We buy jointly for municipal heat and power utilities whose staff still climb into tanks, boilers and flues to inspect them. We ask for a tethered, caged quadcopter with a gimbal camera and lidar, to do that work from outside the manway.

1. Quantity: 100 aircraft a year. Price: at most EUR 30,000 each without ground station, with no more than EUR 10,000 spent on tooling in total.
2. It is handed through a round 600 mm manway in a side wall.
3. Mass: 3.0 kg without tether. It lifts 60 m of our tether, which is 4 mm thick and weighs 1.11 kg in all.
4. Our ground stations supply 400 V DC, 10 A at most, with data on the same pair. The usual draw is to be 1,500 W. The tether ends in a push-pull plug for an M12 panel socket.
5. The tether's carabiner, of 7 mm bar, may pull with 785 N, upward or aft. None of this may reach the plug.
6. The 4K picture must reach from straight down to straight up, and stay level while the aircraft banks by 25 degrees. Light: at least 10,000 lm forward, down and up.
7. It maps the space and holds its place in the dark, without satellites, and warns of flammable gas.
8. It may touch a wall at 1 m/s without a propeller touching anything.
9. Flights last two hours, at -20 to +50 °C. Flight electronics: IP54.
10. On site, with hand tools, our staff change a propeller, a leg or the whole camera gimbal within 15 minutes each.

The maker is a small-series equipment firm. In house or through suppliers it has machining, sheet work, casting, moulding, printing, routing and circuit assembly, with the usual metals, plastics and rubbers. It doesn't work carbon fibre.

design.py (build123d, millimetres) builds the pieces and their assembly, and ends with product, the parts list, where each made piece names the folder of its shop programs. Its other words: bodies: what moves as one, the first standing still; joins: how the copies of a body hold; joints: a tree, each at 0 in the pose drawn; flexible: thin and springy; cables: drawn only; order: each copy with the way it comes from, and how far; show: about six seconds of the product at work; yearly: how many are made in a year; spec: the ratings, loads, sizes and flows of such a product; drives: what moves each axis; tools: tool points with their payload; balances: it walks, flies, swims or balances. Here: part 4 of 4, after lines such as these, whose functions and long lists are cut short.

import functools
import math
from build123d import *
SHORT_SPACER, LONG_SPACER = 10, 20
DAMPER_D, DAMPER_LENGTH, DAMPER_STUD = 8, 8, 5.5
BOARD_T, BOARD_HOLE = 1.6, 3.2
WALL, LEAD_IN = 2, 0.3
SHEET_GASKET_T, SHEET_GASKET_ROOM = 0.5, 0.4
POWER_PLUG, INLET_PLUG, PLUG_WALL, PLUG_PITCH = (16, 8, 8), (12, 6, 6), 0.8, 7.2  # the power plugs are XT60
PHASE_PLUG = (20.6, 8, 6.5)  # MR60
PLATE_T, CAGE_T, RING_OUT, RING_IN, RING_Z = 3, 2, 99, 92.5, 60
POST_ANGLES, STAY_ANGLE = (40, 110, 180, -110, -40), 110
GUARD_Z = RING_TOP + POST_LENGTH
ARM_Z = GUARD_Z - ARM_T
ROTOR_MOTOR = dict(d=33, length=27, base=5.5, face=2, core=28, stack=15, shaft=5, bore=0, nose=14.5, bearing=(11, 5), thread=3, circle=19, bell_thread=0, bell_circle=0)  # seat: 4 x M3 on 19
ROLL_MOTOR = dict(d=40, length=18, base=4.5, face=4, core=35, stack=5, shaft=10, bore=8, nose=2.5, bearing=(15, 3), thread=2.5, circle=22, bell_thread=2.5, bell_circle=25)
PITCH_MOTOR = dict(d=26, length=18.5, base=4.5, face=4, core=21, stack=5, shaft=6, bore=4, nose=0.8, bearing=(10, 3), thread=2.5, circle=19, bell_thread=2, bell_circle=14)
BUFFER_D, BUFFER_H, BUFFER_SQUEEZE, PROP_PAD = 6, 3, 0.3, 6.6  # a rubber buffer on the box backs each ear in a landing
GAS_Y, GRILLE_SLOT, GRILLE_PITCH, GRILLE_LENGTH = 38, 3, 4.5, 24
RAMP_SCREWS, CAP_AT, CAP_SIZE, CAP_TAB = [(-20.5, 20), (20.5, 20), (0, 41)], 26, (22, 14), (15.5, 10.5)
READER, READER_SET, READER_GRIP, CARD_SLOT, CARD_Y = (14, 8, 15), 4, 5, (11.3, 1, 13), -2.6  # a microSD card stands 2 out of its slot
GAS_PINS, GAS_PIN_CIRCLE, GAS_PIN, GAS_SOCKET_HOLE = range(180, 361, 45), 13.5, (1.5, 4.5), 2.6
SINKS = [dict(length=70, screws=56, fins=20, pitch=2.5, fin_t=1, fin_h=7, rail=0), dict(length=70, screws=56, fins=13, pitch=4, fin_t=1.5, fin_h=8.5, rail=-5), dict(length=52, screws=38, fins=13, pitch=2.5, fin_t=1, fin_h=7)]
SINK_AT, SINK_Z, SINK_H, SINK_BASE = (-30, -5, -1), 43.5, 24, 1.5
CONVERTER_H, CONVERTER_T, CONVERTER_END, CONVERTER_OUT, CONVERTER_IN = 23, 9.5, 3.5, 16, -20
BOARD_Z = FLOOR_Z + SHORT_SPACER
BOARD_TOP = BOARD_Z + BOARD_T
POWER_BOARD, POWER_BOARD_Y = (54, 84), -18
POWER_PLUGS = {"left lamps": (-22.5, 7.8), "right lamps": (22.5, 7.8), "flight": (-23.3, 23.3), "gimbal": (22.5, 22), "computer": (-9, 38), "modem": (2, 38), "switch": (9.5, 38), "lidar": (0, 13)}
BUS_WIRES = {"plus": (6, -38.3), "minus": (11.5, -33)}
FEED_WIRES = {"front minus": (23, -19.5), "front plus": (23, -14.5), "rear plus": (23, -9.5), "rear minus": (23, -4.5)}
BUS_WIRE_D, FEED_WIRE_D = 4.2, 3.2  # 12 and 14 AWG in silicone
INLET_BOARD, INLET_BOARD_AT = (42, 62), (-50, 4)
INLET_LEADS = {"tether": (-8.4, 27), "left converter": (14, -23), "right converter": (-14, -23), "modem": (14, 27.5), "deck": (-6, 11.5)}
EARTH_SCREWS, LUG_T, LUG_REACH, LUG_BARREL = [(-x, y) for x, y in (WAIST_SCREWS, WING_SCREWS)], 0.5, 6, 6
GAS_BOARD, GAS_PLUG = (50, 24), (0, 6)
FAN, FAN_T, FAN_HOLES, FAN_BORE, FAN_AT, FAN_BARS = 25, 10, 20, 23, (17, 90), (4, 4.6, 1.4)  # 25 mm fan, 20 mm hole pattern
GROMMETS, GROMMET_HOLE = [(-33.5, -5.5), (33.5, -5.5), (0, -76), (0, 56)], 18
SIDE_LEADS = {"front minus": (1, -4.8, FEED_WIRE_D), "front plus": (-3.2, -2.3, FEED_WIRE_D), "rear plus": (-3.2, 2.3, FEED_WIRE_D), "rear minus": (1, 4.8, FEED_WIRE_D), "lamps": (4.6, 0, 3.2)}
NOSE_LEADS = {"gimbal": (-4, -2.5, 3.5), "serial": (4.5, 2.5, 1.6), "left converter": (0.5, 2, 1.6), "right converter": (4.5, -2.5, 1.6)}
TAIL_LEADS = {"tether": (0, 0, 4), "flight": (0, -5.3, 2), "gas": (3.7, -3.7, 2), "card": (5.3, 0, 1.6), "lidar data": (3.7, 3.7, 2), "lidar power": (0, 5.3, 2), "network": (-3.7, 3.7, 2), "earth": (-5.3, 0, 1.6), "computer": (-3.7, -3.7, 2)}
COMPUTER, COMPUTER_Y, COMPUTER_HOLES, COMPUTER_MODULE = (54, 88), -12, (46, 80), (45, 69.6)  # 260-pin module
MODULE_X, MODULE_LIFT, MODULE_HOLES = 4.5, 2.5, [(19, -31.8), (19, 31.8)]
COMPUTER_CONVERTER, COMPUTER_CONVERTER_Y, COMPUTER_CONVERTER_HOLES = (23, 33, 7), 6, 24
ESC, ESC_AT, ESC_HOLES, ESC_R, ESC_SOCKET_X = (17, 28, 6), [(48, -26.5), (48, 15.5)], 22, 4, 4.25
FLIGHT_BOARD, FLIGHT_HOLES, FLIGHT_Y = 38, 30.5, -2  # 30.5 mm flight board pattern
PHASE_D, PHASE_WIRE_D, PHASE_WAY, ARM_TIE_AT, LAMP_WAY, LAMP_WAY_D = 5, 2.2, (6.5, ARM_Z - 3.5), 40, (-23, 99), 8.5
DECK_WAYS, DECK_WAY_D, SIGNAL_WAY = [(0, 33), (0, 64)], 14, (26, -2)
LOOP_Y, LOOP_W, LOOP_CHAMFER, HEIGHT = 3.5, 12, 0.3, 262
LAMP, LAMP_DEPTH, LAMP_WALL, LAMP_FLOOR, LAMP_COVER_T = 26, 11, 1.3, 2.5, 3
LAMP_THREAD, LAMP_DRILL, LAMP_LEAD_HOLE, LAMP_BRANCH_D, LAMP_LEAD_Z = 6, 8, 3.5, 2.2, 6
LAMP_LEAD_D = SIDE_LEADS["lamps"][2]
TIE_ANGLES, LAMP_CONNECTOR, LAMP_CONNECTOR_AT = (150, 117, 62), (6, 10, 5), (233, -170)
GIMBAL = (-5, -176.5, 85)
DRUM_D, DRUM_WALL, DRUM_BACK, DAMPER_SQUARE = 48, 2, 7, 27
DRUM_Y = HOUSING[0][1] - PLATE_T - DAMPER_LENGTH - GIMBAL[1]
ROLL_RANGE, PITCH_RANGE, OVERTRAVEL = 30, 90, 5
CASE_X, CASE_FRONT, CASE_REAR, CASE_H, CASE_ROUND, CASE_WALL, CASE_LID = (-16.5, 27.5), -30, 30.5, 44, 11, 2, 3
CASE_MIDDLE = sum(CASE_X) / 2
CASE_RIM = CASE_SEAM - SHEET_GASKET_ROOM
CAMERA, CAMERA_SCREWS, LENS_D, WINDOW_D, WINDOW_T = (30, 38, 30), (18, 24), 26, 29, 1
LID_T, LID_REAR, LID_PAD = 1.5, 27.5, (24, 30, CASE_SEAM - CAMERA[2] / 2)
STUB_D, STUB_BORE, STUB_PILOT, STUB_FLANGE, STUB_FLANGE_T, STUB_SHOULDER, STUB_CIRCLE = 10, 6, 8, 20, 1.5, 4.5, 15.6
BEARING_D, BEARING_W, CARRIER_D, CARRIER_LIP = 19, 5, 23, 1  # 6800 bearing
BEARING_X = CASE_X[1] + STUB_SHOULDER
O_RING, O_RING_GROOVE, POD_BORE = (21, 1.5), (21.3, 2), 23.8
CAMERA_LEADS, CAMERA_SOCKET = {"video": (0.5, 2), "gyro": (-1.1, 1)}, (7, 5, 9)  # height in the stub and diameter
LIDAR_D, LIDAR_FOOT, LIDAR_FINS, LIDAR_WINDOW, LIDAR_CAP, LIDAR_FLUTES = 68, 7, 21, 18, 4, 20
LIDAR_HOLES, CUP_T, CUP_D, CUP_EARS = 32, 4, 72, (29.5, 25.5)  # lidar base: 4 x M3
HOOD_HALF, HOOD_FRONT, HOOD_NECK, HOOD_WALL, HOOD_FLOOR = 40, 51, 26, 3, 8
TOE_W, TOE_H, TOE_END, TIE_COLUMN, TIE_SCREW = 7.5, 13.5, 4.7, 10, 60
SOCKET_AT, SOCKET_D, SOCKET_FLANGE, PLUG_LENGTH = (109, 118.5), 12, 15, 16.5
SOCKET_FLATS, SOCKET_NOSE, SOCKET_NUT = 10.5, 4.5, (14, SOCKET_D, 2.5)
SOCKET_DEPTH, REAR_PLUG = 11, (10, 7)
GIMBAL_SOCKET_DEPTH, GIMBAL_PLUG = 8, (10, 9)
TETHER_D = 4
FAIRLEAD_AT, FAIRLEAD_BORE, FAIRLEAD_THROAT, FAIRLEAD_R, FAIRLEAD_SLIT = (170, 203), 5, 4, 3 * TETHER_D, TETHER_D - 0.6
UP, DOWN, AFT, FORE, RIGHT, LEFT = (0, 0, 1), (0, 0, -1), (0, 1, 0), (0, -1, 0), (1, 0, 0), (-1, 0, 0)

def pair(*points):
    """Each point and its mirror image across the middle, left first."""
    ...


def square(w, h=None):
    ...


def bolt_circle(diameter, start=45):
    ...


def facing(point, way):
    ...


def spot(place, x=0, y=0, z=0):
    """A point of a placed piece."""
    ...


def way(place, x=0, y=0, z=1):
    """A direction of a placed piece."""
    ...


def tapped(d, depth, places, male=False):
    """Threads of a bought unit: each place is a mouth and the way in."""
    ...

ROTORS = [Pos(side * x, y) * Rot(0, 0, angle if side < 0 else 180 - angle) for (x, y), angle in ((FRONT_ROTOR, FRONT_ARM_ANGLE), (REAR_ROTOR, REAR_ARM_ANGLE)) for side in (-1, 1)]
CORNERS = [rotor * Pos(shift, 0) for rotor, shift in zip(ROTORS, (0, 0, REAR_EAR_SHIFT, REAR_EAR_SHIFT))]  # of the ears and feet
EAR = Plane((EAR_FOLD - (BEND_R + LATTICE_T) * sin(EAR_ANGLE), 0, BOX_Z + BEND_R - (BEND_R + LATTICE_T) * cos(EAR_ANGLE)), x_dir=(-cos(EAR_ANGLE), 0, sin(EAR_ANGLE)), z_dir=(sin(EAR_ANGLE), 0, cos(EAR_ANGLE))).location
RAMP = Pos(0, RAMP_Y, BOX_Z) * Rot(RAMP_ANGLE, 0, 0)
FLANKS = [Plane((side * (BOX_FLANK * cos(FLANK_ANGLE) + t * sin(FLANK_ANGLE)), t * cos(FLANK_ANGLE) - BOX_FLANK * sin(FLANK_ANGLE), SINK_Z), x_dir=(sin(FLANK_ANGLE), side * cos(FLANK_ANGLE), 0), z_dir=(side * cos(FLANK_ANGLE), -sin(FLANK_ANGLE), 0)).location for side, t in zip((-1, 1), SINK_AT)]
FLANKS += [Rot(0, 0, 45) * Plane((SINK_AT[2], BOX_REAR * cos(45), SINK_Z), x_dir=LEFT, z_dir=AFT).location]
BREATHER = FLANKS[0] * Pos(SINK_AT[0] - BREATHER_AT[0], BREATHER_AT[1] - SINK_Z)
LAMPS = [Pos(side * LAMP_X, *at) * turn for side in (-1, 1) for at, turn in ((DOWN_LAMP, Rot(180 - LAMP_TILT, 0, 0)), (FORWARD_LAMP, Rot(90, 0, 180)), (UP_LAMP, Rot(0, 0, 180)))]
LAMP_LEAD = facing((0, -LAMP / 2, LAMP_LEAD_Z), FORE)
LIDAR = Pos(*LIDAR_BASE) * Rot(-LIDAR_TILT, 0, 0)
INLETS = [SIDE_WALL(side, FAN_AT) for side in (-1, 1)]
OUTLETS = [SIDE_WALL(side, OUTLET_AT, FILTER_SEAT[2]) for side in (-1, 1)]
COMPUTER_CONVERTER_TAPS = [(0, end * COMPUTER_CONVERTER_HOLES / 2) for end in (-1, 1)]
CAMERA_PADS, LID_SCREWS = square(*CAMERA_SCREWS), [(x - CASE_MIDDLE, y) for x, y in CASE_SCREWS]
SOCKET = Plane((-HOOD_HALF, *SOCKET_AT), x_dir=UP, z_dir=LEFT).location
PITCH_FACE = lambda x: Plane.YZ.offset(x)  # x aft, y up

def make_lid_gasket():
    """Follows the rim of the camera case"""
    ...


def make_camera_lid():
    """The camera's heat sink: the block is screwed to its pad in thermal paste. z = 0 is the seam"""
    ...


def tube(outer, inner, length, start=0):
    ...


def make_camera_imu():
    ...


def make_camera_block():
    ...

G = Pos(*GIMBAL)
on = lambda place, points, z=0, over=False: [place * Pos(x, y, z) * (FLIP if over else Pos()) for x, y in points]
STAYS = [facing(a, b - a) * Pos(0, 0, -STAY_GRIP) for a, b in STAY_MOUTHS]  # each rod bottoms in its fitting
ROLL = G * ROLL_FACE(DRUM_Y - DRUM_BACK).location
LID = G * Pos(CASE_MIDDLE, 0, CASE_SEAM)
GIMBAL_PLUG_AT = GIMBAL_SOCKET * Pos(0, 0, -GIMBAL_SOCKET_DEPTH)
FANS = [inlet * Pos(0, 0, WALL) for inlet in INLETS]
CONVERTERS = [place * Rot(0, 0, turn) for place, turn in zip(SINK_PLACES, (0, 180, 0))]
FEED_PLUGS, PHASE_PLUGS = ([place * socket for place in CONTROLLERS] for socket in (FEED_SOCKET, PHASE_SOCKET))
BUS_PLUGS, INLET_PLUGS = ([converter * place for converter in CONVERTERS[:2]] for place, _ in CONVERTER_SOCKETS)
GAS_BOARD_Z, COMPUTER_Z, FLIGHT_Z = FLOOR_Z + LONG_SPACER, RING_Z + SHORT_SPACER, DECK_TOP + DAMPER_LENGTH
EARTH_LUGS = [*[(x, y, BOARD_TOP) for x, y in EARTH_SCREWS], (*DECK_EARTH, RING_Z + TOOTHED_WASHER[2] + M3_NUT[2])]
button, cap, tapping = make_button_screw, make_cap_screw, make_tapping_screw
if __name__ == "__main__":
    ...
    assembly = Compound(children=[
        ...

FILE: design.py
        G * PITCH_FACE(BEARING_X).location * tube(12.9, STUB_D, BEARING_W),  # Idler inner ring-1
        G * facing((CASE_MIDDLE, CASE_FRONT, 0), AFT) * tube(WINDOW_D, 0, WINDOW_T),  # Camera window-1
        G * Pos(CASE_MIDDLE, 0, CASE_WALL - CASE_H / 2) * make_camera_imu(),  # Camera IMU-1
        G * Pos(CASE_MIDDLE, 0) * make_camera_block(),  # Camera block-1
        G * Pos(0, 0, CASE_RIM + (SHEET_GASKET_ROOM - SHEET_GASKET_T) / 2) * make_lid_gasket(),  # Lid gasket-1
        LID * make_camera_lid(),  # Camera lid-1
        *[p * cap(2, 8) for p in on(LID, CAMERA_PADS, LID_T)],  # Camera screw
        *[p * tapping(2.2, 9.5) for p in on(LID, LID_SCREWS, LID_T)],  # Lid screw
    ])


CARBON, GREY, RED, BLACK = "#232325 plastic", "#8b9090 plastic", "#8e2f26 anodised aluminium", "blackened steel"
SCREW_FINISH = "#1c1c1e zinc flake"
LAMINATE, ALUMINIUM, STRONG_ALUMINIUM = "phenolic laminate", "aluminium 6061-T6", "aluminium 7075-T6"
MOTOR = "brushless outrunner motor 2815, 1100 rpm/V, 25 V 850 W, 60 A peak, sensorless"
ROLL_UNIT = "brushless gimbal motor 3505, hollow shaft, with magnetic absolute encoder, 12 V 6 W"
PITCH_UNIT = "brushless gimbal motor 2105, hollow shaft, with magnetic absolute encoder, 12 V 3 W"
LIDAR_UNIT = "spinning lidar with turret motor and encoder, 128 beams, 360 degrees, IP68, 12 V 18 W"
SOCKET_UNIT, PLUG_UNIT = "sealed push-pull socket M12 with two flats, 2 poles and earth, 500 V 10 A", "push-pull plug with boot, 2 poles and earth, 500 V 10 A"
UNITS = ("front left rotor", "front right rotor", "rear left rotor", "rear right rotor")


def made(material, finish, *names, folder=None):
    return {name: {"folder": folder or name.lower().replace(" ", "_"), "material": material, "finish": finish} for name in names}


def standard(size, *names, finish=SCREW_FINISH):
    return {name: {"bought": size, "finish": finish} for name in names}


def unit(name, finish, grams, threads=None, **more):
    return {"bought": name, "finish": finish, "grams": grams, **({"threads": threads} if threads else {}), **more}


def base_threads(m):
    return tapped(m["thread"], m["base"], [((x, y, 0), UP) for x, y in bolt_circle(m["circle"])])


def bell_threads(m):
    return tapped(m["bell_thread"], m["face"], [((x, y, m["length"]), DOWN) for x, y in bolt_circle(m["bell_circle"])])


def converter_threads(sink):
    return tapped(3, 7, [((x, y, 0), DOWN) for x, y in pair((sink["screws"] / 2, 0))])


def c(name, first=1, last=None):
    """Copies of a piece: one, or a run of them."""
    return [f"{name}-{k}" for k in range(first, (last or first) + 1)]


def share(name, k, count):
    """The copies that belong to unit k, which has count of them."""
    return c(name, k * count + 1, (k + 1) * count)


def put(copies, come_from=UP, travel=60, **more):
    return {"put": [copies] if isinstance(copies, str) else copies, "from": [round(v, 5) for v in come_from], "travel": travel, **more}


def moved(copies, *path):
    return {"put": [copies] if isinstance(copies, str) else copies, "path": [[round(v, 3) for v in step] for step in path]}


def group(name, *steps):
    return {"group": name, "steps": list(steps)}


def first(*copies):
    return {"put": list(copies)}


def by(place, length):
    return way(place, z=length)


def motor(name, k=0):
    return [f"{name} stator-{k + 1}", f"{name} winding-{k + 1}", *share(f"{name} bearing", k, 2), f"{name} bell-{k + 1}", f"{name} shaft-{k + 1}"]


PROPELLER = ["Propeller CCW-1", "Propeller CW-1", "Propeller CW-2", "Propeller CCW-2"]
GUARD, RING = [*c("Front guard", 1, 2), *c("Rear guard", 1, 2)], [*c("Front ring", 1, 2), *c("Rear ring", 1, 2)]


def lamp_steps(n):
    out = way(LAMPS[n])
    return [put(c("Lamp body", n + 1), out, 20), put(c("Lamp board", n + 1), out, 20), put(c("Emitter", n + 1), out, 20), put(share("Lamp board screw", n, 2), out, 20), put(c("Lamp grommet", n + 1), way(LAMPS[n] * LAMP_LEAD), 5),
            put(c("Lamp gasket", n + 1), out, 20), put(c("Lamp cover", n + 1), out, 20), put(share("Lamp cover screw", n, 4), out, 20)]

def rotor_steps(k):
    steps = [first(GUARD[k]), put(c("Arm", k + 1), DOWN), put(motor("Motor", k), DOWN), put(share("Motor screw", k, 4)), put(share("Ring post", k, 5), DOWN), put(share("Guard screw", k, 5)), {"put": c("Arm tie", k + 1), "in_place": "tied"}]
    if k < 2:
        steps += [put(c("Lamp flange", k + 1), DOWN), put(f"@lamps {k + 1}", FORE, 40), put(c("Lamp post", k + 1) + c("Lamp connector", k + 1), DOWN), put([f"Carrier screw-{k + n}" for n in (1, 3, 5)]),
                  *lamp_steps(3 * k + 2)]
    if k == 2:
        steps += [put("Tube clip-1", DOWN)]
    steps += [put(PROPELLER[k], DOWN), put(c("Propeller nut", k + 1), DOWN), put(RING[k], DOWN), put(share("Ring screw", k, 3) + (c("Lamp post screw", k + 1) if k < 2 else []), DOWN)]
    return group(UNITS[k] + " unit", *steps)


def leg_steps(k):
    """A leg is bonded in a jig that has the holes of an ear and of two posts."""
    return group(f"leg {k + 1}", first(f"Foot-{k + 1}"), *[put(f"{name}-{n + 1}", by(STAYS[n], -1), 20) for n in (2 * k, 2 * k + 1) for name in ("Stay", "Stay fitting")])


def converter_steps(k):
    converter, gasket, sink = (("Converter-1", "Sink gasket-1", "Left heat sink-1"), ("Converter-2", "Sink gasket-2", "Right heat sink-1"), ("Lidar converter-1", "Tail sink gasket-1", "Tail heat sink-1"))[k]
    return [moved(converter, by(FLANKS[k], -4), (0, 0, 40)), put(gasket, way(FLANKS[k]), 15), put(sink, way(FLANKS[k]), 20), put(share("Heat sink screw", k, 2), way(FLANKS[k]), 20)]


LIDAR_WAY = way(LIDAR)
ORDER = [
    group("belly", first("Belly lattice-1"), *[put(share("Ear nut", k, 2), way(corner * EAR), 10) for k, corner in enumerate(CORNERS)], put(c("Skid", 1, 4), DOWN)),
    group("service port", first("Port holder-1"), put(c("Port insert", 1, 3), by(RAMP, -1), 10), put("Card reader-1", way(RAMP), 20)),
    group("gas unit", first("Gas board-1"), put(c("Pin socket", 1, 5), UP, 10), put("Gas sensor-1", DOWN, 20)),
    group("camera insert", first("Camera lid-1"), put("Camera block-1", DOWN), put(c("Camera screw", 1, 4))),
    group("idler", first("Bearing carrier-1"), put("Carrier O-ring-1", RIGHT, 10), put(["Idler outer ring-1", "Idler inner ring-1"], LEFT, 15)),
    group("roll drive", first("Gimbal drum-1"), put(c("Drum insert", 1, 4), AFT, 10), put(motor("Roll"), FORE), put(c("Roll stator screw", 1, 4), AFT, 20), put(c("Gimbal damper", 1, 4), AFT, 20)),
    group("gimbal mount", first("Gimbal plate-1"), put("Gimbal connector-1", FORE, 25), put("Connector nut-1", AFT, 25)),
    group("gimbal", first("Yoke-1"), put("@roll drive", AFT), put(c("Hub screw", 1, 4), FORE, 20), put("Hub cover-1", FORE, 15), put(c("Hub cover screw", 1, 2), FORE, 15),
          moved(motor("Pitch"), (22, 0, 0), (0, -40, 0)), put(c("Pitch stator screw", 1, 4), LEFT, 15), moved("Camera case-1", (PITCH_MOTOR["nose"] + 0.1, 0, 0), (0, -80, 0)), put(c("Pitch bell screw", 1, 4), RIGHT, 75),
          put("Pitch stub-1", RIGHT, 30), put(c("Stub screw", 1, 4), RIGHT, 30), put("@idler", RIGHT, 30), put("Stub bush-1", RIGHT, 30), put("Pod cap-1", RIGHT, 20), put("Pod screw-1"),
          put("Camera window-1", FORE, 10), put("Camera IMU-1"), put("Lid gasket-1"), put("@camera insert"), put(c("Lid screw", 1, 4)),
          put("@gimbal mount", AFT, 20), put(c("Gimbal screw", 1, 4), AFT, 15),
          put("Gimbal plug-1", AFT, 15)),  # its leads have loops of slack, so it is mated and undone with the gimbal held 50 off the nose
    group("bay", first("Housing-1"), put(c("Housing insert", 1, 4), DOWN, 10), put(c("Housing insert", 5, 6), UP, 15), put(c("Nose insert", 1, 4), FORE, 10), put(c("Arm seal", 1, 4), UP, 25),
          *[step for k, fan in enumerate(FANS) for step in (moved(c("Fan", k + 1), by(fan, 15), (0, 0, 50)), put(share("Fan screw", k, 2), by(fan, -1), 20))],
          *[put(c("Vent filter", k + 1), by(vent, -1), 15) for k, vent in enumerate(INLETS + OUTLETS)]),
    group("core", first("Lower deck-1"), put("Earth stud-1", DOWN, 15), put("Earth washer-1", UP, 15), put("Earth nut-1", UP, 15),
          put(c("Motor controller", 1, 4) + c("Computer converter")), put(c("Controller screw", 1, 8) + c("Computer converter screw", 1, 2), DOWN), put(c("Computer spacer", 1, 4)), put(c("Computer spacer screw", 1, 4), DOWN),
          put(c("Deck post", 1, 8) + c("Tie post", 1, 2)), put(c("Deck post screw", 1, 8) + c("Tie post screw", 1, 2), DOWN), put("Housing gasket-1"), put("@bay"), put(c("Housing screw", 1, 4), DOWN)),
    *[group(f"lamps {k + 1}", first(f"Lamp carrier-{k + 1}"), *lamp_steps(3 * k), *lamp_steps(3 * k + 1)) for k in range(2)], *[rotor_steps(k) for k in range(4)], *[leg_steps(k) for k in range(4)],
    group("lidar", first("Lidar cup-1"), put("Lidar gasket-1", LIDAR_WAY), put(["Lidar body-1", "Lidar turret-1", "Lidar window-1", "Lidar cap-1"], LIDAR_WAY), put(c("Lidar screw", 1, 4), by(LIDAR, -1), 20)),
    group("bumper", first("Lidar bridge-1"), put(c("Bridge insert", 1, 2), LEFT, 10), put(c("Bridge insert", 3, 4), RIGHT, 10)),
    group("tower", first("Lidar hood-1"), put(c("Hood insert", 1, 4), LIDAR_WAY, 10), put(c("Frame insert", 1, 3), LEFT, 15), put(c("Frame insert", 4, 6), RIGHT, 15), put("Hood gasket-1", DOWN, 10),
          moved("Tether socket-1", (30, 0, 0), by(LIDAR, 40)), put("Socket nut-1", LEFT, 15)),
    group("top", first("Upper deck-1"), put("Housing gasket-2", DOWN), put(c("Flight damper", 1, 4)), put(c("Flight damper screw", 1, 4), DOWN), put("Flight controller-1"), put(c("Flight nut", 1, 4)),
          put(c("Cover spacer", 1, 4)), put(c("Cover spacer screw", 1, 4), DOWN)),
    group("cover", first("Top cover-1"), put(c("Strut insert", 1, 2), AFT, 10)),
    # Every lead is made fast in the open box first.
    first("Box-1"), put(c("Box insert", 1, 9), UP, 10), put(c("Earth sleeve", 1, 2), DOWN, 10), put("Breather-1", way(BREATHER), 10), *[put(c("Buffer", k + 1), by(corner * EAR, -1), 10) for k, corner in enumerate(CORNERS)],
    moved("@service port", (0, -24, 1), (0, 0, 50)), put(c("Ramp screw", 1, 3), by(RAMP, -1), 20), put("Service cap-1", by(RAMP, -1), 30),
    put(c("Board spacer", 1, 12) + c("Gas board spacer", 1, 2)), put(c("Belly screw", 1, 8), DOWN), put("@belly", DOWN), put(c("Lattice screw", 1, 6), DOWN),
    put(["Power board-1", "Inlet board-1", "Modem-1", "Gimbal controller-1", "Network switch-1"]), put(c("Board screw", 1, 10) + c("Earth lug", 1, 2)), put(c("Earth screw", 1, 2)),
    *[step for k in range(3) for step in converter_steps(k)], *[moved([f"Power plug-{k + 1}", f"Inlet plug-{k + 1}"], by(FLANKS[k], -10), (0, 0, 30)) for k in range(2)],
    put("Vent foam-1"), put("@gas unit"), put(c("Gas board screw", 1, 2)), put("Box gasket-1"),
    # The free ends, with their plugs, are drawn up through the open holes as the deck is lowered. Then the slit grommets are laid round the leads and snapped in.
    put("@core", UP, 80), put("Tail screw-1"), put([*c("Side grommet", 1, 2), "Nose grommet-1", "Tail grommet-1"]), put(c("Power plug", 3, 6) + c("Earth lug", 3)), put("Earth lock nut-1"),
    put(c("Deck sink", 1, 2)), put(c("Deck sink screw", 1, 4)),
    *[put(c("Lead grommet", k + 1), by(fan, -1), 20) for k, fan in enumerate(FANS)], put("Computer carrier-1"), put(c("Computer screw", 1, 4)), put("Computer module-1"), put(c("Module screw", 1, 2)),
    # Phase and lamp leads are plugged while the bay is open.
    *[put(f"@{name} unit", UP, 90) for name in UNITS], put(c("Phase plug", 1, 2)), moved(c("Phase plug", 3, 4), (0, 0, 8), (0, -8, 0), (0, 0, 40)),
    put(c("Ring tab screw", 1, 8)), {"put": c("Cable tie", 1, 2 * len(TIE_ANGLES)), "in_place": "tied"},
    *[step for k, corner in enumerate(CORNERS) for step in (put(f"@leg {k + 1}", DOWN), put(share("Foot screw", k, 2), by(corner * EAR, -1), 20))], put(c("Stay screw", 1, 8), DOWN),
    # The leads of tether, lidar and flight controller pass up through the upper deck and the hood's floor, and are plugged from above and through the hood's open mouth.
    put("@top", UP, 80), put(c("Arm screw", 1, 6) + c("Upper deck screw", 1, 2)), put("@tower", UP, 80), put(c("Toe washer", 1, 2) + c("Tie washer", 1, 2), UP, 20), put(c("Toe screw", 1, 2) + c("Tie screw", 1, 2), UP, 80),
    moved("Rear plug-1", (17, 0, 0), by(LIDAR, 40)), put("Lidar gasket-2", LIDAR_WAY), put("@lidar", LIDAR_WAY), put(c("Cup screw", 1, 4), LIDAR_WAY),
    put("Lidar frame-1", LEFT), put(c("Frame screw", 1, 3), LEFT), put("@bumper"), put("Tether anchor-1"), put([*c("Bridge screw", 1, 2), "Anchor screw-1"], LEFT), put("Lidar frame-2", RIGHT), put([*c("Frame screw", 4, 6), *c("Bridge screw", 3, 4), "Anchor screw-2"], RIGHT),
    put("Cover gasket-1"), put("@cover"), put(c("Cover screw", 1, 4)), put("Nose gasket-1", FORE), put("@gimbal", FORE), put(c("Gimbal plate screw", 1, 4), FORE, 130),
    moved("Side loop-1", (-360, 0, 0)), put(c("Strut screw", 1, 2), AFT, 20), put(c("Loop screw", 1, 2), FORE, 15),
    put(["Tether plug-1", "Plug boot-1"], LEFT, 30),
]


def lead(d, finish, *stops):
    """A cable through these corners, each rounded to three diameters; a name among them is the body that the next ones ride on."""
    body, points = "frame", []
    for stop in stops:
        if isinstance(stop, str):
            body = stop
        else:
            points.append((body, Vector(stop)))
    ways = [(b[1] - a[1]).normalized() for a, b in zip(points, points[1:])]
    through = [(*points[0], ways[0])]
    for (body, corner), before, after in zip(points[1:], ways, ways[1:]):
        back = max(3.05 * d * math.tan(math.radians(before.get_angle(after)) / 2), 0.8)
        through += [(body, corner - before * back, before), (body, corner + after * back, after)]
    through.append((*points[-1], ways[-1]))
    return {"d": d, "finish": finish, "through": [[body, [round(v, 2) for v in p], [round(v, 3) for v in w]] for body, p, w in through]}


def side_by_side(d, finishes, across, *stops):
    """Leads that run together, one of each finish."""
    shifts = [Vector(across) * d * (k - (len(finishes) - 1) / 2) for k in range(len(finishes))]
    return [lead(d, finish, *[stop if isinstance(stop, str) else Vector(stop) + shift for stop in stops]) for finish, shift in zip(finishes, shifts)]


PLUG_Z = BOARD_TOP + 2
SLEEVE, POWER, MAINS, SIGNAL, EARTH = "black rubber", "red rubber", "orange rubber", "grey rubber", "green rubber"
POLES = {"plus": (POWER, 1), "minus": (SLEEVE, -1)}
power = lambda name, z=PLUG_Z: (POWER_PLUGS[name][0], POWER_PLUGS[name][1] + POWER_BOARD_Y, z)
inlet = lambda name, z=BOARD_TOP: (INLET_LEADS[name][0] + INLET_BOARD_AT[0], INLET_LEADS[name][1] + INLET_BOARD_AT[1], z)
converter_face = lambda k, x, out=0: spot(CONVERTERS[k], x, 0, -CONVERTER_T - out)
into_lamp = lambda lamp: [spot(lamp, 0, -LAMP / 2 - 10, LAMP_LEAD_Z), spot(lamp, 0, -LAMP / 2 + 3, LAMP_LEAD_Z), spot(lamp, 0, -7.5, LAMP_LEAD_Z - 1)]
earth = lambda k, rise=0: spot(Pos(EARTH_LUGS[k]), -LUG_REACH, 0, LUG_BARREL + rise)
inlet_plug_end = lambda k, out=0: spot(INLET_PLUGS[k], z=2 * INLET_PLUG[2] + out)
power_plug_end = lambda plug, pole, out=0: spot(plug, POLES[pole][1] * PLUG_PITCH / 2, 0, 2 * POWER_PLUG[2] + out)
converter_back = lambda x, z, out=0: (x, COMPUTER_CONVERTER_Y + COMPUTER_CONVERTER[1] / 2 + out, RING_Z + z)
gimbal_plug_end = lambda x, z, out=0: spot(GIMBAL_PLUG_AT, x, z, -GIMBAL_PLUG[1] - out)
gimbal = lambda x, y, z=0: spot(G, x, y, z)
CONNECTOR_Y = DRUM_Y + DAMPER_LENGTH - 1.5


def upward(k, name, low, high):
    """The way of a lead up through its hole in grommet k."""
    x, y, _ = (SIDE_LEADS, SIDE_LEADS, NOSE_LEADS, TAIL_LEADS)[k][name]
    return [(GROMMETS[k][0] + (-x if k == 1 else x), GROMMETS[k][1] + y, z) for z in (low, high)]


def heavy_wires(k):
    """Plus and minus from the left (0) or the right (1) converter to the power board, and on to the two motor controllers of that side."""
    hole = lambda at, z=BOARD_TOP: ((2 * k - 1) * at[0], at[1] + POWER_BOARD_Y, z)
    wires = [lead(BUS_WIRE_D, POLES[pole][0], power_plug_end(BUS_PLUGS[k], pole), power_plug_end(BUS_PLUGS[k], pole, 6.4), hole(at, 46), hole(at)) for pole, at in BUS_WIRES.items()]
    for name, at in FEED_WIRES.items():
        end, pole = name.split()
        plug = FEED_PLUGS[k + 2 * (end == "rear")]
        crest = power_plug_end(plug, pole, 10 + FEED_WIRE_D * (pole == "plus"))
        wires.append(lead(FEED_WIRE_D, POLES[pole][0], hole(at), hole(at, 41), *upward(k, name, 47.5, crest[2]), crest, power_plug_end(plug, pole)))
    return wires


def phase_leads(k):
    """A braided sleeve runs from the phase plug along the arm, and ends in shrink tube. Its three wires go on flat under the arm, well clear of the bell."""
    s, rear = 2 * (k % 2) - 1, k > 1
    along = lambda u, v, z=PHASE_WAY[1]: spot(ROTORS[k], u, (s if rear else -s) * v, z)
    start, middle, flat = spot(PHASE_PLUGS[k], z=2 * PHASE_PLUG[2]), ARM_Z - PHASE_D / 2 - 0.2, ARM_Z - PHASE_WIRE_D / 2 - 0.1
    sleeve = lead(PHASE_D, SLEEVE, start, (*start[:2], PHASE_WAY[1]), along(118 if rear else 130, PHASE_WAY[0]), along(100, PHASE_WAY[0]), along(50, 0, middle), along(37, 0, middle))
    shrink = lead(PHASE_D + 0.8, SLEEVE, along(ARM_TIE_AT - 1.5, 0, middle - 0.3), along(28, 0, middle - 0.3))
    return [sleeve, shrink, *[lead(PHASE_WIRE_D, SLEEVE, along(36, 1.2 * n, middle + (0.7 if n else -1.4)), along(23, PHASE_WIRE_D * n, flat), along(9.8, PHASE_WIRE_D * n, flat)) for n in (-1, 0, 1)]]


def side_leads(k):
    """Throttle, fan and lamp leads of the left (0) or the right (1) side. The lamp lead lies under the inner half of the guard's rim, and passes inside the post."""
    s, name = 2 * k - 1, ("left", "right")[k]
    past_post = lambda a: 3.8 if a in POST_ANGLES else 0
    rim = [spot(ROTORS[k] * Rot(0, 0, -s * a), RING_IN + LAMP_LEAD_D / 2 - past_post(a), 0, GUARD_Z - LAMP_LEAD_D / 2 - 0.1) for a in range(54, 160, 7)]
    connector = (s * LAMP_CONNECTOR_AT[0], LAMP_CONNECTOR_AT[1], GUARD_Z - LAMP_CONNECTOR[2] / 2)
    down, forward, up = LAMPS[3 * k:3 * k + 3]
    return [
        *[lead(1.2, SIGNAL, (s * 18.3, FLIGHT_Y + y, FLIGHT_Z + 4), (s * SIGNAL_WAY[0], SIGNAL_WAY[1] + y, FLIGHT_Z + 4), (s * SIGNAL_WAY[0], SIGNAL_WAY[1] + y, 102), (s * 44, y - 4, 102), (s * 47, y - 4, 76), (s * 48, end, RING_Z + ESC[2])) for y, end in ((-1, -13.5), (1, 2.5))],
        *side_by_side(1, (POWER, SLEEVE), UP, (s * COMPUTER[0] / 2, 6, COMPUTER_Z + 1), (s * 50, 0, 76), (s * 57.5, 5.5, 78.5)),
        lead(LAMP_LEAD_D, SLEEVE, power(name + " lamps"), power(name + " lamps", 44), *upward(k, "lamps", 52, LAMP_WAY[1]), (s * 58, *LAMP_WAY), (s * 78, *LAMP_WAY), (s * 102, -29, LAMP_WAY[1] + 2), *rim, (connector[0], -155, connector[2]), (connector[0], connector[1] + 5, connector[2])),
        lead(LAMP_BRANCH_D, POWER, (connector[0], -173, 99), (s * 230, -180, 88), *into_lamp(down)),
        lead(LAMP_BRANCH_D, POWER, (s * 230.5, -175, 100), (s * 223, -184, 109.5), (s * 210, -187, 113), (s * 209, -218.5, 121), *into_lamp(forward)),
        lead(LAMP_BRANCH_D, POWER, (s * 230.5, -173.5, 100.5), (s * 227.5, -177, 108), *into_lamp(up)),
    ]


def to_camera(name, *inside):
    """A lead from the gimbal's connector through roll shaft, right arm and pitch stub."""
    z, d = CAMERA_LEADS[name]
    return lead(d, SLEEVE, gimbal(1.5, CONNECTOR_Y, z), gimbal(1.5, DRUM_Y - DRUM_BACK, z), "yoke", gimbal(1.5, 44.5, z), gimbal(35, 43.5, z), gimbal(42, 0, z), "camera", *[gimbal(*point) for point in inside])


# The wires of the 25 V bus and of the fans are drawn one by one, and so are the phase wires past their sleeves. Every other lead is drawn as one sheath, with all the cores of its circuit in it, the return too
# Supply rails. With the whole tether lifted, a rear rotor gives 15.1 N (23 N at its limit) and a front rotor 7.1 N.
#   400 V DC, 3.9 A (7.4 A peak): ground station, tether socket, inlet board (10 A fuse, chokes, filter, bleed resistors, Y1 data coupler), two converters, which lose 20 W each (38 W at peak, for 10 s).
#     Each sheds that through its heat sink and deck sink, 1.7 K/W in flight: 85 C at 50 C. A monitor lead reports its current and temperature to the computer, which lands the aircraft before the cut-out.
#     Earth goes from the inlet board to the stud of the lower deck, to both converters with their sinks, and by its sleeved screws to the lattice and the side loop; the coats are masked under those screws.
#   25 V, 61 A (115 A peak, 58 A in each converter and its XT60): converters, power board; rear motor controllers (21 A each), front ones (7 A each), and six branches with a fuse each, 6.5 A at most:
#     left lamps and right lamps, 1.6 A each;
#     12 V, 2.7 A: computer converter, on the lower deck in the fans' air; computer, and by two more cores of its lead modem and network switch. The computer's carrier feeds both fans, camera, gas board and card reader;
#     12 V, 2 A peak: first regulator; gimbal controller;
#     12 V, 1.5 A: lidar converter; lidar;
#     5 V, 0.4 A: second regulator; the flight controller alone.
# Drives and sensors
#   Rotor motors: motor controllers, keyed phase plugs, three phases of 16 AWG in PTFE, in a sleeve under each arm, in the rotor's inflow. No brakes or encoders.
#     Each controller measures its currents. It holds the phases to 58 A, which is the peak of 0.5 N m and serves to change speed, and its feed to 42 A, which is the motor's 850 W.
#     Its throttle lead takes these figures back to the flight controller, which holds the sum of the four feeds to 108 A; that lifts 1.55 times the aircraft with its whole tether.
#   Roll motor and encoder: gimbal controller, gimbal connector, drum. Pitch motor and encoder: on through the roll shaft and the yoke's left arm.
#   The camera's inertial sensor: gimbal controller, gimbal connector, roll shaft, right arm and pitch stub. Camera: from the computer, the same way.
#   Lamps: each is dimmed by a line of its own from the flight controller, behind a resistor and a clamp on the power board, and by its board's thermistor from 90 C on; full light needs the rotors' inflow.
#   Lidar turret: driven inside the lidar. Lidar, computer and modem: network switch. Gas sensor: gas board, serial lead to the computer.
#   The stop button is on the ground station, and opens the 400 V.
CABLES = [
    lead(4, MAINS, spot(SOCKET, z=-SOCKET_DEPTH - REAR_PLUG[1]), (-3, *SOCKET_AT), (-3, 66, 134), (-3, 63, 100), *upward(3, "tether", 45, 72)[::-1], (-24, 52, 47), inlet("tether", 47), inlet("tether")),
    lead(3, MAINS, inlet("left converter"), inlet("left converter", SINK_Z), inlet_plug_end(0, 9), inlet_plug_end(0)),
    lead(3, MAINS, inlet("right converter"), inlet("right converter", 53), (-30, -36, 53), (24, -28, 53), inlet_plug_end(1, 9), inlet_plug_end(1)),
    lead(1.6, SIGNAL, inlet("modem", PLUG_Z), inlet("modem", 52), (20, 24, 52), (38, 8, 50), (38, 6, BOARD_Z + 10)),
    lead(1.6, EARTH, earth(0), earth(0, 7), converter_face(0, -29, 7), converter_face(0, -29)),
    lead(1.6, EARTH, earth(1), earth(1, 17.5), (45, 11, 54.5), converter_face(1, -29, 12), converter_face(1, -29)),
    lead(1.6, EARTH, inlet("deck"), inlet("deck", 50), (-20, 42, 51), *upward(3, "earth", 51, earth(2, 6)[2]), earth(2, 6), earth(2)),
    *heavy_wires(0), *heavy_wires(1), *[cable for k in range(4) for cable in phase_leads(k)], *side_leads(0), *side_leads(1),
    lead(2, POWER, power("modem"), power("modem", 43), (26, 12, 43), (50, 20, 45), (50, 20, BOARD_Z + 6.6)),
    lead(2, POWER, power("switch"), power("switch", 49), (14, 66, 49), (14, 66, BOARD_Z + 6)),
    lead(2, POWER, power("gimbal"), power("gimbal", 48), (15, -12, 50), (20, -66, 50), (9, -75, BOARD_Z + 6)),
    lead(2, POWER, power("computer"), power("computer", 47), *upward(3, "computer", 47, 67.5), (-3.7, 40, 65), converter_back(-3.7, 4)),
    lead(2, POWER, converter_back(-8, 3.5), converter_back(-8, 3.5, 18), (-8, converter_back(0, 0, 18)[1], 76), (-8, 31, 76)),
    lead(2, POWER, power("flight"), power("flight", 50), (-8, 36, 50), *upward(3, "flight", 50, 84), (-2, 35, 98), (-2, 35, FLIGHT_Z + 4), (-2, 16.3, FLIGHT_Z + 4)),
    lead(2, POWER, power("lidar"), power("lidar", 45), (-22, 34, 46), converter_face(2, 10, 10), converter_face(2, 10)),
    lead(2, POWER, converter_face(2, -12), converter_face(2, -12, 8), (-16, 62, 50), *upward(3, "lidar power", 50, 75), (2, 62, 95), (2, 62, 128), spot(LIDAR, 2, 0, -8)),
    lead(2, SIGNAL, (0, 66, BOARD_Z + 6), *upward(3, "lidar data", 51, 67), (1.5, 67, 95), (1.5, 67, 123), spot(LIDAR, 3, 3, -8)),
    lead(2, SIGNAL, (-14, 66, BOARD_Z + 6), *upward(3, "network", 50, 79), (-4, 31, 76)),
    lead(2, SIGNAL, (15, 57, BOARD_Z + 5.6), (15, 57, 46), (61, -2, 49), (61, -2, BOARD_Z + 8.6)),
    lead(2, SIGNAL, (GAS_PLUG[0], GAS_Y + GAS_PLUG[1], GAS_BOARD_Z + 4), *upward(3, "gas", 52, 75), (3, 31, 75)),
    lead(1.6, SIGNAL, spot(RAMP, 4, CAP_AT, WALL + READER_SET + READER[2]), (5, 72, 52), *upward(3, "card", 51.5, 76), (8, 31, 75)),
    lead(1.6, SIGNAL, (0, 28, COMPUTER_Z + 6.6), (2, 31, 98), (2, 31, FLIGHT_Z + 4), (2, 16.3, FLIGHT_Z + 4)),
    lead(1.6, SIGNAL, (GROMMETS[2][0] + NOSE_LEADS["serial"][0], -75, BOARD_Z + 6), *upward(2, "serial", 51, 74), (4.5, -55, 74)),
    lead(1.6, SIGNAL, converter_face(0, 27.5), converter_face(0, 27.5, 8), (-10, -69, 46), *upward(2, "left converter", 47, 74), (1.5, -55, 74)),
    lead(1.6, SIGNAL, converter_face(1, 27.5), converter_face(1, 27.5, 8), *upward(2, "right converter", SINK_Z, 68), (9, -70, 74), (8, -55, 74)),
    lead(3.5, SLEEVE, (-9, -75, BOARD_Z + 6), *upward(2, "gimbal", 50, 70), (-12, -53, 86), (-14, -42, 99), (8, -34, 99), (14, -56, 98), gimbal_plug_end(1.2, 0.8, 14), gimbal_plug_end(1.2, 0.8)),
    lead(2, SLEEVE, (-2, -54.5, 75), (-2, -62, 76), (13, -66, 84), (20, -50, 88), (0, -50, 82), gimbal_plug_end(-1.5, -1.5, 10), gimbal_plug_end(-1.5, -1.5)),
    *side_by_side(1.4, (SLEEVE, SIGNAL), RIGHT, gimbal(0, CONNECTOR_Y, -2.5), gimbal(0, DRUM_Y - DRUM_BACK + 4.5, -2.5), gimbal(0, DRUM_Y - DRUM_BACK - 0.5, -6.8)),
    *side_by_side(1.4, (SLEEVE, SIGNAL), (0, 0.6, 0.8), gimbal(-1.5, CONNECTOR_Y), gimbal(-1.5, DRUM_Y - DRUM_BACK), "yoke", gimbal(-1.5, 45), gimbal(-22.5, 43), gimbal(-31.5, 12.6)),
    to_camera("video", (21.8, 0, 0.5), (21.8, 22, 0.5), (CASE_MIDDLE + CAMERA_SOCKET[0] / 2, 22, 0.5)),
    to_camera("gyro", (23.5, 0, -1.1), (23.5, 13, -1.1), (23.5, 13, -17.4), (CASE_MIDDLE, 13, -17.4), (CASE_MIDDLE, 5.5, -17.4)),
]

product = {
    "name": "Tethered caged inspection drone (quadcopter) with gimbal camera and lidar",
    "yearly": 100,
    "pieces": {
        **made(LAMINATE, CARBON, "Upper deck", "Lidar frame", "Gimbal plate"),
        **made(STRONG_ALUMINIUM, "#232325 anodised aluminium", "Front guard", "Rear guard", "Front ring", "Rear ring", "Lower deck", "Side loop", "Tether anchor"),
        **made(STRONG_ALUMINIUM, "#55575a anodised aluminium", "Stay"),
        **made(LAMINATE, "#121213 plastic", "Arm"),
        **made("aluminium 5052-H32", "#29292b paint", "Belly lattice"),
        **made("PA12", "#3a3a3c plastic", "Box", "Housing", "Top cover"),
        **made("PA12", CARBON, "Foot", "Stay fitting", "Port holder", "Lidar bridge"),
        **made("PA12", GREY, "Gimbal drum", "Yoke", "Hub cover", "Pod cap", "Camera case", "Lidar cup", "Lidar hood"),
        **made(ALUMINIUM, "#8b9090 anodised aluminium", "Camera lid"),
        **made("aluminium 6063-T6", "#232325 anodised aluminium", "Deck sink"),
        **made("resin", "clear", "Tube clip"),
        **made(ALUMINIUM, "#151516 anodised aluminium", "Ring post", "Deck post", "Tie post"),
        **made(ALUMINIUM, RED, "Lamp post", folder="deck_post"),
        **made(ALUMINIUM, RED, "Lamp body", "Lamp carrier", "Lamp flange"),
        **made(ALUMINIUM, "aluminium", "Left heat sink", "Right heat sink", "Tail heat sink", "Pitch stub", "Bearing carrier"),
        **made("PC", "clear", "Lamp cover"),
        **made("rubber EPDM", "#4a4a4a rubber", "Skid"),
        **made("silicone", "black rubber", "Service cap", "Lid gasket"),
        **made("silicone", "clear", "Lamp gasket"),
        **made("foam", "black rubber", "Box gasket", "Cover gasket", "Housing gasket", "Nose gasket", "Hood gasket", "Lidar gasket", "Sink gasket", "Tail sink gasket", "Arm seal", "Vent filter"),  # closed cells in gaskets and seals, open cells in filters
        **made("foam", "#c4c4c0 plastic", "Vent foam"),
        **made("FR4", "green", "Power board", "Inlet board", "Gas board"),
        **made("FR4", "white", "Lamp board"),

        "Motor stator": unit(MOTOR, "#2a2a2c paint", 30, base_threads(ROTOR_MOTOR)),
        "Motor winding": unit(MOTOR, "copper", 23),
        "Motor bearing": unit(MOTOR, "steel", 1.5),
        "Motor bell": unit(MOTOR, "#101011 paint", 27),
        "Motor shaft": unit(MOTOR, "stainless steel", 6, tapped(5, ROTOR_MOTOR["nose"] - 5, [((0, 0, ROTOR_MOTOR["length"] + ROTOR_MOTOR["nose"]), DOWN)], male=True)),
        "Propeller CCW": unit("three-blade propeller 7 x 4 in, anticlockwise", "#0c0c0d plastic", 10, material="PA6-GF30"),
        "Propeller CW": unit("three-blade propeller 7 x 4 in, clockwise", "#0c0c0d plastic", 10, material="PA6-GF30"),
        "Roll stator": unit(ROLL_UNIT, BLACK, 22, base_threads(ROLL_MOTOR)),
        "Roll winding": unit(ROLL_UNIT, "copper", 13),
        "Roll bearing": unit(ROLL_UNIT, "steel", 1.5),
        "Roll bell": unit(ROLL_UNIT, BLACK, 19, bell_threads(ROLL_MOTOR)),
        "Roll shaft": unit(ROLL_UNIT, "stainless steel", 4),
        "Pitch stator": unit(PITCH_UNIT, BLACK, 10, base_threads(PITCH_MOTOR)),
        "Pitch winding": unit(PITCH_UNIT, "copper", 5),
        "Pitch bearing": unit(PITCH_UNIT, "steel", 1),
        "Pitch bell": unit(PITCH_UNIT, BLACK, 9, bell_threads(PITCH_MOTOR)),
        "Pitch shaft": unit(PITCH_UNIT, "stainless steel", 2),
        "Camera block": unit("4K camera block, 3.5 x optical zoom, 12 V 3 W", "black plastic", 80, tapped(2, 4, [((x, y, CAMERA[2] / 2), DOWN) for x, y in square(*CAMERA_SCREWS)])),
        "Camera window": unit("coated glass window 29 x 1", "clear", 1.7, material="glass"),
        "Camera IMU": unit("inertial sensor module, 3.3 V", "blue plastic", 1),
        "Lidar body": unit(LIDAR_UNIT, "#c9cdca paint", 250, tapped(3, 6, [((x, y, 0), UP) for x, y in square(LIDAR_HOLES)])),
        "Lidar turret": unit(LIDAR_UNIT, "black paint", 150),
        "Lidar window": unit(LIDAR_UNIT, "#333534 plastic", 20),
        "Lidar cap": unit(LIDAR_UNIT, "#c9cdca paint", 30),
        "Converter": unit("isolated bus converter 400 V to 25 V, 1500 W, 97.4 %, with current and temperature monitor and thermal cut-out", "black plastic", 64, converter_threads(SINKS[0])),
        "Lidar converter": unit("step-down converter 25 V to 12 V, 40 W, with base plate and leads", "black plastic", 24, converter_threads(SINKS[2])),
        "Computer converter": unit("step-down converter 25 V to 12 V, 60 W, 95 %, base plate to 100 C, with leads", "black plastic", 16, tapped(3, 5.5, [((x, y, 0), UP) for x, y in COMPUTER_CONVERTER_TAPS])),
        "Motor controller": unit("brushless motor controller 25 V 60 A with current sensor and limit, potted on a metal base, with XT60 and MR60 sockets", "blue paint", 19, tapped(3, 5, [((0, y, 0), UP) for y in (-ESC_HOLES / 2, ESC_HOLES / 2)])),
        "Power plug": unit("XT60 plug with cap, 2 poles, 60 A peak", "yellow plastic", 4),
        "Phase plug": unit("MR60 plug with cap, keyed, 3 poles, 60 A peak", "yellow plastic", 4),
        "Inlet plug": unit("keyed plug, 2 poles, 500 V 5 A", "orange plastic", 1),
        "Rear plug": unit("keyed round plug, 2 poles and earth, 500 V 10 A", "orange plastic", 2),
        "Pin socket": unit("gold-plated spring socket for a 1.5 mm pin", "brass", 0.09, material="brass C360"),
        "Earth sleeve": unit("brass spacer sleeve 4.5 x 3.2 x 2", "brass", 0.15, material="brass C360"),
        "Computer carrier": unit("carrier board for a 260-pin computer module, 12 V 2 W", "green plastic", 50, tapped(2.5, BOARD_T + MODULE_LIFT, [((x + MODULE_X, y, 0), UP) for x, y in MODULE_HOLES])),
        "Computer module": unit("embedded GPU module, 260 pins, with heat sink and fan, 12 V 18 W", "black paint", 85),
        "Flight controller": unit("flight controller with inertial sensors, 5 V 2 W", "black plastic", 12),
        "Gimbal controller": unit("two-axis brushless gimbal controller, 12 V 2 A", "green plastic", 9),
        "Modem": unit("power-line modem module with isolating transformer and clamp, 80 Mbit/s, 12 V 3 W", "green plastic", 24),
        "Network switch": unit("three-port Ethernet switch module, 12 V 1 W", "green plastic", 9),
        "Card reader": unit("microSD card reader with USB-C socket, 5 V", "black plastic", 4),
        "Gas sensor": unit("flammable gas sensor, 20 mm can, 3.3 to 5 V, serial", "#b9b4a4 plastic", 7.6),
        "Emitter": unit("LED emitter 7 x 7 mm, 18 V 12 W, 2000 lm", "#f0cf3c plastic", 0.3),
        "Tether socket": unit(SOCKET_UNIT, "chrome", 11, tapped(SOCKET_D, HOOD_WALL + SOCKET_NOSE - 1, [((0, 0, SOCKET_NOSE), DOWN)], male=True)),
        "Gimbal connector": unit("sealed bulkhead socket M12 with two flats, 17 poles", "chrome", 4, tapped(SOCKET_D, 7.5, [((0, 0, -GIMBAL_SOCKET_DEPTH), UP)], male=True)),
        "Gimbal plug": unit("keyed push-pull plug, 17 poles", "chrome", 4),
        **{name: unit("hexagon panel nut M12 x 1, 14 across flats", "chrome", 1.2, tapped(SOCKET_D, SOCKET_NUT[2], [((0, 0, 0), UP)])) for name in ("Socket nut", "Connector nut")},
        "Breather": unit("snap-in membrane breather for a 3 mm hole, IP67", "black rubber", 0.1, material="TPE"),
        "Fan": unit("axial fan 25 x 25 x 10, IP55, 12 V 1 W", "black plastic", 7, tapped(3, FAN_T, [((x, y, 0), UP) for x, y in square(FAN_HOLES)])),
        "Tether plug": unit(PLUG_UNIT, "chrome", 14),
        "Plug boot": unit(PLUG_UNIT, "black rubber", 2),
        "Lamp connector": unit("sealed five-pole connector, 25 V 3 A", "black plastic", 1),
        **{name: unit("blind rubber grommet for an 18 mm hole, punched and slit for its leads", "black rubber", 1, material="rubber EPDM") for name in ("Side grommet", "Nose grommet", "Tail grommet")},
        "Lead grommet": unit("slit silicone grommet for an 8.5 mm hole", "black rubber", 0.3, material="silicone"),
        "Earth lug": unit("toothed ring terminal M3, tinned", "tin", 0.4, material="copper"),
        "Earth washer": unit("toothed lock washer M3, DIN 6797", "stainless steel", 0.05, material="stainless steel 304"),
        "Lamp grommet": unit("silicone grommet for a 3.5 mm hole", "black rubber", 0.05, material="silicone"),
        "Stub bush": unit("slit cable bush with flange, for a 6 mm hole and two leads, silicone", "black rubber", 0.3, material="silicone"),
        **{name: unit("cable tie 2.5 mm", "black plastic", 0.2, material="PA6") | {"flexible": True} for name in ("Cable tie", "Arm tie")},

        **{name: unit("silicone vibration damper 8 x 8, M3 stud and socket", "#505458 rubber", 1.5, tapped(3, 4, [((0, 0, 0), UP)]) + tapped(3, DAMPER_STUD, [((0, 0, DAMPER_LENGTH), UP)], male=True)) for name in ("Gimbal damper", "Flight damper")},
        **{name: unit(f"hexagon spacer M3 x {length}, aluminium", "aluminium", length / 25, tapped(3, length, [((0, 0, 0), UP)]), material=ALUMINIUM) for name, length in (("Board spacer", SHORT_SPACER), ("Computer spacer", SHORT_SPACER), ("Gas board spacer", LONG_SPACER), ("Cover spacer", LONG_SPACER))},
        **standard("BEARING 6800", "Idler outer ring", "Idler inner ring", finish="steel"),
        **standard("INSERT M3x4", "Box insert", "Port insert", "Housing insert", "Hood insert", "Bridge insert", "Drum insert", "Strut insert", finish="brass"),
        **standard("INSERT M2.5x4", "Nose insert", finish="brass"),
        **standard("INSERT M4x8", "Frame insert", finish="brass"),
        **standard("CLINCH M3", "Ear nut", finish="zinc steel"),
        **standard(f"FOOT {BUFFER_D}x{BUFFER_H}", "Buffer", finish="black rubber"),
        **standard(f"ORING {O_RING[0]}x{O_RING[1]}", "Carrier O-ring", finish="black rubber"),
        # Machine screws without a lock nut, and the panel nuts, go in with medium thread lock. Those of the polycarbonate lamp covers have a nylon patch instead.
        # Screws through the walls of box and top cover have sealant under their heads; the earth screws are sealed round their heads afterwards.
        **standard("ISO7380 M3x5", "Loop screw"),
        **standard("ISO7380 M3x6", "Board screw", "Earth screw", "Gas board screw", "Tail screw", "Computer spacer screw", "Computer screw", "Computer converter screw", "Controller screw", "Housing screw", "Upper deck screw", "Flight damper screw", "Gimbal screw"),
        **standard("ISO7380 M3x8", "Deck post screw", "Guard screw", "Ring screw", "Cover spacer screw", "Cover screw", "Lidar screw", "Bridge screw", "Ring tab screw", "Strut screw", "Foot screw", "Deck sink screw"),
        **standard("ISO7380 M3x10", "Stay screw", "Carrier screw"),
        **standard("ISO7380 M3x10", "Earth stud", finish="stainless steel"),
        **standard("ISO7380 M3x12", "Motor screw", "Fan screw"),
        **standard("ISO7380 M3x16", "Arm screw"),
        **standard("ISO7380 M4x10", "Tie post screw"),
        **standard("ISO7380 M4x12", "Anchor screw", "Frame screw"),
        **standard("ISO7380 M2.5x8", "Gimbal plate screw"),
        **standard("ISO7380 M2.5x6", "Hub screw", "Pitch stator screw"),
        **standard("ISO7380 M2.5x10", "Roll stator screw"),
        **standard("ISO4762 M3x6", "Belly screw", "Ramp screw"),
        **standard("ISO4762 M3x8", "Lattice screw", "Lamp post screw", "Cup screw"),
        **standard("ISO4762 M3x10", "Heat sink screw"),
        **standard("ISO4762 M3x30", "Toe screw"),
        **standard(f"ISO4762 M4x{TIE_SCREW}", "Tie screw"),
        **standard("ISO7089 M3", "Toe washer"),
        **standard("ISO7089 M4", "Tie washer"),
        **standard("ISO4762 M2.5x5", "Module screw"),
        **standard("ISO4762 M2x5", "Pitch bell screw"),
        **standard("ISO4762 M2x8", "Lamp board screw", "Camera screw"),
        **standard("ISO4762 M2x8", "Lamp cover screw", finish="stainless steel"),
        **standard("TAPPING 2.2x6.5", "Hub cover screw", "Pod screw", "Stub screw"),
        **standard("TAPPING 2.2x9.5", "Lid screw"),
        **standard("ISO4032 M3", "Earth nut", finish="stainless steel"),
        **standard("ISO10511 M3", "Flight nut", "Earth lock nut"),
        **standard("ISO7040 M5", "Propeller nut"),
    },
    "bodies": {
        "frame": ["Box-1"],
        **{name: [f"Motor bell-{k + 1}", f"Motor shaft-{k + 1}", PROPELLER[k], f"Propeller nut-{k + 1}"] for k, name in enumerate(UNITS)},
        "turret": ["Lidar turret-1"],
        "yoke": ["Yoke-1", "Roll bell-1", "Roll shaft-1", *c("Hub screw", 1, 4), "Hub cover-1", *c("Hub cover screw", 1, 2), *motor("Pitch")[:-2], *c("Pitch stator screw", 1, 4), "Bearing carrier-1", "Carrier O-ring-1", "Idler outer ring-1", "Pod cap-1", "Pod screw-1"],
        "camera": ["Camera case-1", "Pitch bell-1", "Pitch shaft-1", *c("Pitch bell screw", 1, 4), "Pitch stub-1", "Stub bush-1", *c("Stub screw", 1, 4), "Idler inner ring-1", "Camera window-1", "Camera IMU-1", "Camera block-1", "Lid gasket-1", "Camera lid-1", *c("Camera screw", 1, 4), *c("Lid screw", 1, 4)],
    },
    "joins": [
        # The knurled inserts are melted in
        *[[copy, host, "press"] for name, count, host in (("Box insert", 9, "Box-1"), ("Port insert", 3, "Port holder-1"), ("Housing insert", 6, "Housing-1"), ("Nose insert", 4, "Housing-1"), ("Hood insert", 4, "Lidar hood-1"),
                                                          ("Frame insert", 6, "Lidar hood-1"), ("Strut insert", 2, "Top cover-1"), ("Bridge insert", 4, "Lidar bridge-1"), ("Drum insert", 4, "Gimbal drum-1")) for copy in c(name, 1, count)],
        *[[f"Stay-{k + 1}", end, "glue"] for k in range(8) for end in (f"Stay fitting-{k + 1}", f"Foot-{k // 2 + 1}")],
        *[[copy, "Belly lattice-1", "press"] for copy in c("Ear nut", 1, 8)], ["Breather-1", "Box-1", "snap"],
        *[[copy, "Box-1", "glue"] for copy in c("Earth sleeve", 1, 2) + c("Buffer", 1, 4)],
        *[[plug, socket, "press"] for plug, socket in zip(c("Power plug", 1, 6) + c("Inlet plug", 1, 2), c("Converter", 1, 2) + c("Motor controller", 1, 4) + c("Converter", 1, 2))],
        *[[f"Phase plug-{k + 1}", f"Motor controller-{k + 1}", "press"] for k in range(4)],
        *[join for copy in c("Pin socket", 1, len(GAS_PINS)) for join in ([copy, "Gas board-1", "solder"], ["Gas sensor-1", copy, "press"])],
        *[[copy, "Belly lattice-1", "glue"] for copy in c("Skid", 1, 4)],
        *[[copy, "Housing-1", "glue"] for copy in c("Arm seal", 1, 4)],
        *[[copy, "Housing-1", "snap"] for copy in c("Lead grommet", 1, 2) + c("Vent filter", 1, 4)],
        *[[copy, "Lower deck-1", "snap"] for copy in (*c("Side grommet", 1, 2), "Nose grommet-1", "Tail grommet-1")],
        *[[f"Lamp grommet-{k + 1}", f"Lamp body-{k + 1}", "snap"] for k in range(len(LAMPS))],
        *[[f"Emitter-{k + 1}", f"Lamp board-{k + 1}", "solder"] for k in range(len(LAMPS))],
        *[[f"Arm tie-{k + 1}", guard, "tie"] for k, guard in enumerate(GUARD)],
        *[[copy, GUARD[k], "tie"] for k in range(2) for copy in share("Cable tie", k, len(TIE_ANGLES))],
        *[[f"Lamp connector-{k + 1}", GUARD[k], "glue"] for k in range(2)],
        ["Card reader-1", "Port holder-1", "glue"], ["Service cap-1", "Box-1", "snap"], ["Tube clip-1", "Rear guard-1", "glue"], ["Cover gasket-1", "Upper deck-1", "glue"],
        ["Housing gasket-1", "Lower deck-1", "glue"], ["Housing gasket-2", "Upper deck-1", "glue"], ["Hood gasket-1", "Lidar hood-1", "glue"], ["Nose gasket-1", "Housing-1", "glue"], ["Lidar gasket-2", "Lidar hood-1", "glue"],  # self-adhesive on one face
        ["Tether plug-1", "Tether socket-1", "press"], ["Rear plug-1", "Tether socket-1", "press"], ["Gimbal plug-1", "Gimbal connector-1", "press"],  # they latch inside the socket
        ["Camera window-1", "Camera case-1", "glue"], ["Camera IMU-1", "Camera case-1", "glue"],
        ["Carrier O-ring-1", "Bearing carrier-1", "snap"], ["Carrier O-ring-1", "Yoke-1", "press"], ["Idler outer ring-1", "Bearing carrier-1", "press"], ["Stub bush-1", "Pitch stub-1", "press"],
    ],
    "joints": [
        *[{"name": name, "type": "hinge", "on": "frame", "moves": name, "at": spot(rotor, z=ARM_Z - 10), "axis": UP} for name, rotor in zip(UNITS, ROTORS)],
        {"name": "lidar turret", "type": "hinge", "on": "frame", "moves": "turret", "at": spot(LIDAR, z=LIDAR_FOOT + LIDAR_FINS), "axis": LIDAR_WAY},
        {"name": "gimbal roll", "type": "hinge", "on": "frame", "moves": "yoke", "at": spot(ROLL, z=9), "axis": AFT, "range": [-ROLL_RANGE, ROLL_RANGE]},
        {"name": "gimbal pitch", "type": "hinge", "on": "yoke", "moves": "camera", "at": GIMBAL, "axis": RIGHT, "range": [-PITCH_RANGE, PITCH_RANGE]},
    ],
    "drives": [
        *[{"joint": name, "by": [f"Motor stator-{k + 1}", f"Motor bell-{k + 1}"], "rated": 0.28, "peak": 0.5, "speed": 22000 * 6} for k, name in enumerate(UNITS)],
        {"joint": "lidar turret", "by": ["Lidar body-1", "Lidar turret-1"], "rated": 0.01, "peak": 0.03, "speed": 20 * 360},
        {"joint": "gimbal roll", "by": ["Roll stator-1", "Roll bell-1"], "rated": 0.06, "peak": 0.12, "speed": 120},
        {"joint": "gimbal pitch", "by": ["Pitch stator-1", "Pitch bell-1"], "rated": 0.03, "peak": 0.06, "speed": 90},
    ],
    "tools": [{"on": "Lidar bridge-1", "at": [0, FAIRLEAD_AT[0] + FAIRLEAD_R + TETHER_D / 2, FAIRLEAD_AT[1] - FAIRLEAD_R - FAIRLEAD_BORE / 2], "payload_kg": 1.11}, {"on": "Camera window-1", "at": spot(G, CASE_MIDDLE, CASE_FRONT), "payload_kg": 0}],
    "balances": True,
    "cables": CABLES,
    "order": ORDER,
    "show": [
        {"move": {**{name: turn * 1080 * (n + 1) for name, turn in zip(UNITS, (1, -1, -1, 1))}, "lidar turret": 720 * (n + 1), "gimbal pitch": pitch, "gimbal roll": roll}, "seconds": 1.5, "steady": True, **({"light": True} if n else {})}
        for n, (pitch, roll) in enumerate(((PITCH_RANGE, 0), (0, ROLL_RANGE), (-PITCH_RANGE, -ROLL_RANGE), (0, 0)))
    ],
    "spec": {"size": [479, 448, HEIGHT], "grams": 3000, "volts": 400, "watts": 1500, "ip": 54, "celsius": [-20, 50], "rpm": 17700,
             "loads": [{"on": "Tether anchor-1", "newtons": 785, "way": pull} for pull in (UP, AFT)]},  # the tether's rated pull
}
